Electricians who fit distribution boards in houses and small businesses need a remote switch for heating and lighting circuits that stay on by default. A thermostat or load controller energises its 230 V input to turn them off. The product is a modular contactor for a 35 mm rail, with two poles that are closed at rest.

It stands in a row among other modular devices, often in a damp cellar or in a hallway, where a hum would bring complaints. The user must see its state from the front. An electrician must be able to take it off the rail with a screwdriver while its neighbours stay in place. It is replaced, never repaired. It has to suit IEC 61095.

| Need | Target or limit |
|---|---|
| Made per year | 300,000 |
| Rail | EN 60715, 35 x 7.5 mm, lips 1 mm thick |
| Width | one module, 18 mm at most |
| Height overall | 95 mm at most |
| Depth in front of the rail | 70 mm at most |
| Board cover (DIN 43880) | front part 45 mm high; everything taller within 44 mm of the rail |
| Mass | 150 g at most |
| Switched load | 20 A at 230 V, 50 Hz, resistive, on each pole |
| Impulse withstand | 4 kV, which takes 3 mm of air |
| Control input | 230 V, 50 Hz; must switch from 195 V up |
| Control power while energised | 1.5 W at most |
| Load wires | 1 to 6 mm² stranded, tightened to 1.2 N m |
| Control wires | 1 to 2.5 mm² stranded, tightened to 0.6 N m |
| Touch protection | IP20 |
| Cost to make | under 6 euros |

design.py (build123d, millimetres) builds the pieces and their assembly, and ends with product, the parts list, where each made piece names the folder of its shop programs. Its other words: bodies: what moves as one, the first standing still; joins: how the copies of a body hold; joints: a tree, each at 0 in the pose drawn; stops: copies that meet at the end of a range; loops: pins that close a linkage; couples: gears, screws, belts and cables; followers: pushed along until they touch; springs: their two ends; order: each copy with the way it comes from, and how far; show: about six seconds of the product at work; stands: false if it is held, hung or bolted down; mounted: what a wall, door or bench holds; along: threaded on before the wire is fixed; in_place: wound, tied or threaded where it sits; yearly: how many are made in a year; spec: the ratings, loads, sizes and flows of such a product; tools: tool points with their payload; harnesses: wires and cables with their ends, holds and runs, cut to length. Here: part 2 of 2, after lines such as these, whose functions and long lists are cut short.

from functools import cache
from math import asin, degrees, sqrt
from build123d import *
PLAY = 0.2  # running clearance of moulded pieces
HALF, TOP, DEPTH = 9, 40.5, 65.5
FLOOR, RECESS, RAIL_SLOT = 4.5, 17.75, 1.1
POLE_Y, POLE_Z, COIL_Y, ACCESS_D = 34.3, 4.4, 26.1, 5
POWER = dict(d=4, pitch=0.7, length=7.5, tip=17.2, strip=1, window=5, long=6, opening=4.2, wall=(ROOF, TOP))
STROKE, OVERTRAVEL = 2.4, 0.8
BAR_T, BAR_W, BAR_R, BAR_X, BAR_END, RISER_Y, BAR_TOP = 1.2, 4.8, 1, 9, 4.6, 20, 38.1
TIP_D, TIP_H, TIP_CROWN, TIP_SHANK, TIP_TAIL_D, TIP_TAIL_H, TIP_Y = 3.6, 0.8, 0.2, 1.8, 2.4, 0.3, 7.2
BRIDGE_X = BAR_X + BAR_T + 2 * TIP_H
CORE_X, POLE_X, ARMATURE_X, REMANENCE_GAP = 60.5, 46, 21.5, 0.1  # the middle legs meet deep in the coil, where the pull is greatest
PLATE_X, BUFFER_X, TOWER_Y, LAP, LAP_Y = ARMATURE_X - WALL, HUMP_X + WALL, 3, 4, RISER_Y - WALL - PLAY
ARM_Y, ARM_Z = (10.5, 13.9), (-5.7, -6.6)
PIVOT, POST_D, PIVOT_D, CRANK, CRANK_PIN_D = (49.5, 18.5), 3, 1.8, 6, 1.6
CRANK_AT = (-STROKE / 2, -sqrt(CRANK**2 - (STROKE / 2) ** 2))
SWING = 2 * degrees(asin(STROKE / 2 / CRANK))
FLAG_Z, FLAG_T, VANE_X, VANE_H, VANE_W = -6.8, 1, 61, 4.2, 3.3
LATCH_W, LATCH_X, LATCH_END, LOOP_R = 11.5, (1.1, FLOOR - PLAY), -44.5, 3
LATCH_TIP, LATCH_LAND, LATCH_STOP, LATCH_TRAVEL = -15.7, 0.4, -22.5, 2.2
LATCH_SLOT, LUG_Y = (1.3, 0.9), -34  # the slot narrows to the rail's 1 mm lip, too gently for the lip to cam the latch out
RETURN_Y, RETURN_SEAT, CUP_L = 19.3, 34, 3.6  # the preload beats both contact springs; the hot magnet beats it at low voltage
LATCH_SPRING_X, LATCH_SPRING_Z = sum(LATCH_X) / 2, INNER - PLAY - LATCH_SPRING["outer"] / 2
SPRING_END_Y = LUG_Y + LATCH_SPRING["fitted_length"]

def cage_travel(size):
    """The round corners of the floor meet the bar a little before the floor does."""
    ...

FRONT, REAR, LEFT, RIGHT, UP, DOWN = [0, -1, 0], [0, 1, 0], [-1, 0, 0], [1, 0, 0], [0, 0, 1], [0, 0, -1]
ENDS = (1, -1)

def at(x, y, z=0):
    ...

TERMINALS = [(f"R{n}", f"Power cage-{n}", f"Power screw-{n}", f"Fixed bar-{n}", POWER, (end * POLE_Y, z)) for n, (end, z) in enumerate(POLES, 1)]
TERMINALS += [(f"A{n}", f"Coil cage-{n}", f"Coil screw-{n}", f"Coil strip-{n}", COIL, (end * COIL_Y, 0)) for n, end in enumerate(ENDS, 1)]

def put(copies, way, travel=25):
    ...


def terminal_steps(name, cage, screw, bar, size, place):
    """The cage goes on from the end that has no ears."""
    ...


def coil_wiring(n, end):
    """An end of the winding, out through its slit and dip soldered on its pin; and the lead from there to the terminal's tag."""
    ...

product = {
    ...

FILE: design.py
    "joints": [
        {"name": "stroke", "type": "slide", "on": "frame", "moves": "carrier", "at": at(ARMATURE_X, 0), "axis": FRONT, "range": [0, STROKE]},
        # The working range; a fault current can lift a bridge further in its window, until its spring is solid
        *[{"name": f"bridge {n}", "type": "slide", "on": "carrier", "moves": f"bridge {n}", "at": at(BRIDGE_X, 0, z), "axis": FRONT, "range": [-OVERTRAVEL, 0]}
          for n, z in ((1, POLE_Z), (2, -POLE_Z))],
        {"name": "flag", "type": "hinge", "on": "frame", "moves": "flag", "at": at(*PIVOT, FLAG_Z), "axis": LEFT, "range": [0, SWING]},
        {"name": "latch", "type": "slide", "on": "frame", "moves": "latch", "at": at(FLOOR / 2, LUG_Y), "axis": DOWN, "range": [0, LATCH_TRAVEL]},
        # A loosened screw also backs up to 0.5 off its bar until its head meets the guard or the case
        *[{"name": f"screw {name}", "type": "hinge", "on": "frame", "moves": f"screw {name}", "at": at(size["tip"], *place), "axis": REAR,
           "range": [0, 360 * cage_travel(size) / size["pitch"]]} for name, *_, size, place in TERMINALS],
        *[{"name": f"cage {name}", "type": "slide", "on": "frame", "moves": f"cage {name}", "at": at(size["tip"], *place), "axis": FRONT,
           "range": [0, cage_travel(size)]} for name, *_, size, place in TERMINALS],
    ],
    "stops": [
        {"joint": "stroke", "at": 0, "between": ["Carrier-1", "Buffer-1"]},
        {"joint": "stroke", "at": STROKE, "between": ["Armature-1", "Core-1"]},
        *[{"joint": "latch", "at": end, "between": ["Latch-1", "Left shell-1"]} for end in (0, LATCH_TRAVEL)],
        *[{"joint": f"cage {name}", "at": 0, "between": [cage, "Barrier-1" if size is POWER else "Left shell-1"]} for name, cage, *_, size, _ in TERMINALS],
        *[{"joint": f"cage {name}", "at": cage_travel(size), "between": [cage, bar]} for name, cage, _, bar, size, _ in TERMINALS],
    ],
    "loops": [{"between": ["carrier", "flag"], "type": "slot", "along": UP, "axis": LEFT,
               "at": at(PIVOT[0] + CRANK_AT[0], PIVOT[1] + CRANK_AT[1], sum(ARM_Z) / 2)}],
    "couples": [{"follows": f"cage {name}", "drive": f"screw {name}", "ratio": size["pitch"] / 360, "between": [cage, screw]}
                for name, cage, screw, _, size, _ in TERMINALS],
    "followers": [{"joint": f"bridge {n}", "between": [f"Contact tip-{2 * n + 3}", f"Contact tip-{2 * n - 1}"], "toward": -1} for n in (1, 2)],
    "springs": [
        *[{"copy": f"Return spring-{n}", "from": ["carrier", at(ARMATURE_X, end * RETURN_Y)], "to": ["frame", at(RETURN_SEAT, end * RETURN_Y)]}
          for n, end in enumerate(ENDS, 1)],
        *[{"copy": f"Contact spring-{n}", "from": [f"bridge {n}", at(BRIDGE_X + BAR_T, 0, z)], "to": ["carrier", at(PLATE_X, 0, z)]}
          for n, z in ((1, POLE_Z), (2, -POLE_Z))],
        {"copy": "Latch spring-1", "from": ["frame", at(LATCH_SPRING_X, LUG_Y, LATCH_SPRING_Z)],
         "to": ["latch", at(LATCH_SPRING_X, SPRING_END_Y, LATCH_SPRING_Z)]},
    ],
    "harnesses": [harness for n, end in enumerate(ENDS, 1) for harness in coil_wiring(n, end)],
    "order": [
        *[terminal_steps(*terminal) for terminal in TERMINALS],
        *[{"group": f"bridge {n}", "steps": [{"put": [f"Bridge-{n}"]}, put(f"Contact tip-{2 * n + 3}, Contact tip-{2 * n + 4}", REAR)]} for n in (1, 2)],
        {"group": "carrier", "steps": [{"put": ["Carrier-1"]}, put("Armature-1", FRONT, 35), put("Armature pin-1", LEFT),
                                       *[{"put": [f"@bridge {n}"], "path": [[0, BRIDGE_X - PLATE_X + LAP - TIP_H - PLAY, 0], [0, 0, 30]]} for n in (1, 2)],
                                       put("Contact spring-1, Contact spring-2", UP), put("Return spring-1, Return spring-2", FRONT, 35)]},
        {"group": "coil", "steps": [{"put": ["Coil pin-1", "Coil pin-2"]}, put("Bobbin-1", REAR), {"put": ["Winding-1"], "in_place": "wound"}]},
        {"group": "magnet", "steps": [{"put": ["Core-1"]}, put("Shading ring-1, Shading ring-2", REAR), put("@coil", REAR, 40)]},
        {"group": "movement", "steps": [{"put": ["Barrier-1"]}, put("@R1", LEFT), put("@R2", LEFT), put("@R3", RIGHT), put("@R4", RIGHT),
                                        put("@carrier", FRONT, 30), put("@magnet", FRONT, 30)]},
        {"group": "latch", "steps": [{"put": ["Latch-1"]}, put("Latch spring-1", LEFT)]},
        {"group": "front", "steps": [{"put": ["Cover-1"]}, put("Pane-1", REAR)]},
        {"put": ["Left shell-1"]},
        put("@latch", RIGHT), put("Buffer-1", RIGHT), put("@movement", RIGHT), put("Core pad-1", RIGHT),
        put("@A1", RIGHT), put("@A2", RIGHT), put("Flag-1", RIGHT), put("Right shell-1", RIGHT),
        put(", ".join(f"Rivet-{n}" for n in range(1, 7)), LEFT), put("@front", FRONT),
    ],
    "show": [
        {"move": {"latch": LATCH_TRAVEL}, "seconds": 0.6}, {"move": {"latch": 0}, "seconds": 0.4},
        {"move": {f"screw {name}": 720 for name, *_ in TERMINALS}, "seconds": 1.5},
        *[{"move": {"stroke": to}, "seconds": 0.9} for to in (STROKE, 0, STROKE, 0)],
    ],
    "stands": False,
    "mounted": ["Left shell-1", "Right shell-1"],
    "spec": {"size": [2 * HALF, DEPTH, TOP - LATCH_END], "grams": 127, "mates": [["Left shell-1", "DIN foot", at(FLOOR, 0), REAR]],
             "swap": {"pull": FRONT, "grip": "Left shell-1", "release": "latch", "live": False, "tools": True},  # it tilts off the hook
             # The watts are the switched load's, and the kA hold only behind a 25 A fuse in the board
             "volts": 230, "amps": 20, "hz": 50, "ka": 3, "bil_kv": 4, "watts": 4000, "watts_lost": 2.5, "ip": 20,
             "loads": [{"joint": "screw R1", "newton_metres": 1.2}, {"joint": "screw A1", "newton_metres": 0.6}]},
}
